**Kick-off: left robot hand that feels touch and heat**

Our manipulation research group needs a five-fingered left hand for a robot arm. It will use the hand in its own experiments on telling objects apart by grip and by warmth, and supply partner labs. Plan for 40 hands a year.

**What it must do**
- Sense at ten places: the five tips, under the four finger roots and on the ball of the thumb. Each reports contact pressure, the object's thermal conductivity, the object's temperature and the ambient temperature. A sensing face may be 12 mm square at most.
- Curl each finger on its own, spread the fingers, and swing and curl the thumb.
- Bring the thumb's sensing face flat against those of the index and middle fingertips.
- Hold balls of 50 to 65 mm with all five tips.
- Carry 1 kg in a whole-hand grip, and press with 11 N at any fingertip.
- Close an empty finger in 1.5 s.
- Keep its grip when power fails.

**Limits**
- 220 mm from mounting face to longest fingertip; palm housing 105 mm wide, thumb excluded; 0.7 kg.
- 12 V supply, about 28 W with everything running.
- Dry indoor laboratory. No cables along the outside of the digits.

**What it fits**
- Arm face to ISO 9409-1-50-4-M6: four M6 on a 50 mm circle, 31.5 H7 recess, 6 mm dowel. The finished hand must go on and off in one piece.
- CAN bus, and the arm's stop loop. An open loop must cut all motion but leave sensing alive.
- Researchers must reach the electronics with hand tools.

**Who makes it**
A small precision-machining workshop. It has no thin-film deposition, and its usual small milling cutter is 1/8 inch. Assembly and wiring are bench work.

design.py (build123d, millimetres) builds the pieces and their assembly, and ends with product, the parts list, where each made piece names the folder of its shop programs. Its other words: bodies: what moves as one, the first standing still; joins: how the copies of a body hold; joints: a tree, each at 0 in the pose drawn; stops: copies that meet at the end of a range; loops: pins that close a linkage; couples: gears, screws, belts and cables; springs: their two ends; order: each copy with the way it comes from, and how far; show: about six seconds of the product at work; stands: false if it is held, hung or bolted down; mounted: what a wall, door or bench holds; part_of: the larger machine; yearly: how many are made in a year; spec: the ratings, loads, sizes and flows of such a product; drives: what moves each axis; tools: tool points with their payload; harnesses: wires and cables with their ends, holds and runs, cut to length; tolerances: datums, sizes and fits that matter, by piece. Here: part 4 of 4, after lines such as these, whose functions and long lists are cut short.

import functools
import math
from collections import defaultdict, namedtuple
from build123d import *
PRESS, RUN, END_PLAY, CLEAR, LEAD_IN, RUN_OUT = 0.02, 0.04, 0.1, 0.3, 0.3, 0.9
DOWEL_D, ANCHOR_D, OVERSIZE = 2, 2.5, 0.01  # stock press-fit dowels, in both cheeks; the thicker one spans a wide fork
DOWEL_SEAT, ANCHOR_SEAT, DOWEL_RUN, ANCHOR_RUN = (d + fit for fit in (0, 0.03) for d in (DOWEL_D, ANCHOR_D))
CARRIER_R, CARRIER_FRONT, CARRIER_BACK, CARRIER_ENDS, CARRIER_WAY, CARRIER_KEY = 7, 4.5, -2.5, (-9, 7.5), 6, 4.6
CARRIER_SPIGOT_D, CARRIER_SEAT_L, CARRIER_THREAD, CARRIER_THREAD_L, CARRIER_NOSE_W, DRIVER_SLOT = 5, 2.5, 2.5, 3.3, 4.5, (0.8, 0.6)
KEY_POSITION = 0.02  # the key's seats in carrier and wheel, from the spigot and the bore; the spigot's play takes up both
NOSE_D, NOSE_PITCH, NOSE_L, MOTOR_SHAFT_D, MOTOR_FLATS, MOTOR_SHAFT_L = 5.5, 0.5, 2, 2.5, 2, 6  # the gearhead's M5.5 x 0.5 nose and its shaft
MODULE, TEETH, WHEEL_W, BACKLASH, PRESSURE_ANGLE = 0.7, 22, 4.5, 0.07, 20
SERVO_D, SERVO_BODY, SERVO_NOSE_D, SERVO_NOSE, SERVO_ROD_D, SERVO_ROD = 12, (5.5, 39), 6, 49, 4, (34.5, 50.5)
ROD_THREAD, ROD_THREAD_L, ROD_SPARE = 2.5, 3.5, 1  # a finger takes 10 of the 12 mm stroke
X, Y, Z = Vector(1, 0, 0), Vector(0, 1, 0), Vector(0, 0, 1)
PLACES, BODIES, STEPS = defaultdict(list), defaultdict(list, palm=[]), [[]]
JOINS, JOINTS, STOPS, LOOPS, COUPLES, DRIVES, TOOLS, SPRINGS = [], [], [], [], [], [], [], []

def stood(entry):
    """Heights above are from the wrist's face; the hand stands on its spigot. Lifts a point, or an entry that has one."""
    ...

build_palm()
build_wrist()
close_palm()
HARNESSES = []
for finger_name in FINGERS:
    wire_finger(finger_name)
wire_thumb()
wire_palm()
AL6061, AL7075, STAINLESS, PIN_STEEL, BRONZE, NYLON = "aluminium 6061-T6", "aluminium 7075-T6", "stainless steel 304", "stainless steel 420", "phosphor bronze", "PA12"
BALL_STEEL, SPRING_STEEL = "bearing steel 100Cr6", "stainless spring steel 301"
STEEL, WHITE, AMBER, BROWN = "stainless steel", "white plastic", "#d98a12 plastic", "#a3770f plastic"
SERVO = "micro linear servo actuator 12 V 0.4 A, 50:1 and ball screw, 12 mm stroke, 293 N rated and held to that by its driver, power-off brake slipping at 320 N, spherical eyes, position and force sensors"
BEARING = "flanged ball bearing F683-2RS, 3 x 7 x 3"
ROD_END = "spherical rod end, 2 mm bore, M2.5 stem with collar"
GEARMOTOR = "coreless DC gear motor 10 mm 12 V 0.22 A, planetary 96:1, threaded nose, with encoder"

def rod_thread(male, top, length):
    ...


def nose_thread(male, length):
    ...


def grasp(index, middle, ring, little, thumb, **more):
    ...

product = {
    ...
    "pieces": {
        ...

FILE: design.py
        "Rod end 57": {"bought": ROD_END, "finish": STEEL, "material": STAINLESS, "threads": rod_thread(True, SERVO_ROD[1] - 57, ROD_THREAD_L)},
        "Rod end 69": {"bought": ROD_END, "finish": STEEL, "material": STAINLESS, "threads": rod_thread(True, SERVO_ROD[1] - 69, ROD_THREAD_L)},
        "Rod end 72": {"bought": ROD_END, "finish": STEEL, "material": STAINLESS, "threads": rod_thread(True, SERVO_ROD[1] - 72, ROD_THREAD_L)},
        "Rear eye ball": {"bought": SERVO, "finish": STEEL, "material": BALL_STEEL},
        "Rod end ball": {"bought": ROD_END, "finish": STEEL, "material": BALL_STEEL},
        "Gearmotor": {"bought": GEARMOTOR, "finish": STEEL, "material": STAINLESS, "grams": 14, "threads": nose_thread(True, NOSE_L)},
        "Gearmotor shaft": {"bought": GEARMOTOR, "finish": STEEL, "material": PIN_STEEL},
        "Bearing outer ring": {"bought": BEARING, "finish": STEEL, "material": BALL_STEEL},
        "Bearing inner ring": {"bought": BEARING, "finish": STEEL, "material": BALL_STEEL},
        "Flanged bush": {"bought": "flanged sintered bronze bush 3 x 4 x 2.4", "finish": BRONZE, "material": "sintered bronze"},
        "Shim": {"bought": "bronze shim washer 2.6 x 5 x 1", "finish": BRONZE, "material": BRONZE},
        "Thin nut M2.5": {"bought": "ISO4035 M2.5"},
        **{name: {"bought": f"hardened dowel pin {name.split()[1]}, p6 press fit, chamfered", "finish": STEEL, "material": BALL_STEEL} for name in PLACES if name.startswith("Dowel")},
        "Carrier liner": {"bought": "nylon cable bush 5 x 6 x 7.6", "finish": "black plastic", "material": "PA6"},
        "Cap screw M2x4": {"bought": "ISO4762 M2x4"},
        "Cap screw M2x6": {"bought": "ISO4762 M2x6", "finish": "blackened steel"},
        "Cap screw M2.5x6": {"bought": "ISO4762 M2.5x6"},
        "Cap screw M3x8": {"bought": "ISO4762 M3x8"},
        "Cap screw M3x10": {"bought": "ISO4762 M3x10"},
        "Cap screw M3x18": {"bought": "ISO4762 M3x18"},
        "Button screw M2.5x8": {"bought": "ISO7380 M2.5x8"},
        "Button screw M2.5x25": {"bought": "ISO7380 M2.5x25"},
        "Pan screw M2x3": {"bought": "ISO7045 M2x3"},
        "Pan screw M2x5": {"bought": "ISO7045 M2x5"},
        "Set screw M1.6x3": {"bought": "ISO4026 M1.6x3"},
        "Tapping screw 1.6x4.5": {"bought": "TAPPING 1.6x4.5"},
    },
    "bodies": dict(BODIES), "joins": JOINS, "joints": [*map(stood, JOINTS)], "stops": STOPS, "loops": [*map(stood, LOOPS)], "couples": COUPLES, "drives": DRIVES, "springs": SPRINGS,
    "tools": [*map(stood, TOOLS)],
    "harnesses": HARNESSES,
    "tolerances": {"Thumb carrier": {"datums": [(CARRIER_ENDS[1], -CARRIER_KEY, 0), (CARRIER_ENDS[1] + WHEEL_W / 2, (RUN - CARRIER_SPIGOT_D) / 2, 0)],
                                     "features": [{"at": (CARRIER_ENDS[1] - DOWEL_D, CARRIER_KEY, 0), "d": DOWEL_SEAT, "position": KEY_POSITION}]},
                   "Opposition wheel": {"datums": [(0, -CARRIER_KEY, -WHEEL_W / 2), (0, -CARRIER_SPIGOT_D / 2, 0)],
                                        "features": [{"at": (0, CARRIER_KEY, 0), "d": DOWEL_SEAT, "position": KEY_POSITION}]}},
    "order": STEPS[0],
    "show": [{"move": {"spread": 9, "thumb opposition": 75}, "seconds": 2},
             {"move": {**grasp(40, 26, 23, 32, 30), "thumb opposition": 50}, "seconds": 1.3},
             {"move": {**grasp(10, 10, 10, 10, 15, spread=27), "thumb opposition": 20}, "seconds": 1},
             {"move": {**grasp(44, 34, 51, 55, 51), "thumb opposition": 15}, "seconds": 1.3},
             {"move": {**grasp(15, 10, 10, 10, 25, spread=36), "thumb opposition": -24}, "seconds": 1.3},
             {"move": grasp(42, 10, 10, 10, 46), "seconds": 1},
             {"move": {**grasp(0, 0, 0, 0, 0, spread=0), "thumb opposition": 0}, "seconds": 1.5}],
    "stands": False, "mounted": ["Wrist flange-1"], "part_of": "robot arm",
    "spec": {"grams": 550, "size": [182, None, 201], "volts": 12, "watts": 28, "mates": [["Wrist flange-1", "PCD 50"]],
             "loads": [{"on": "Tip cap-2", "newtons": 11, "way": Y}]},
}
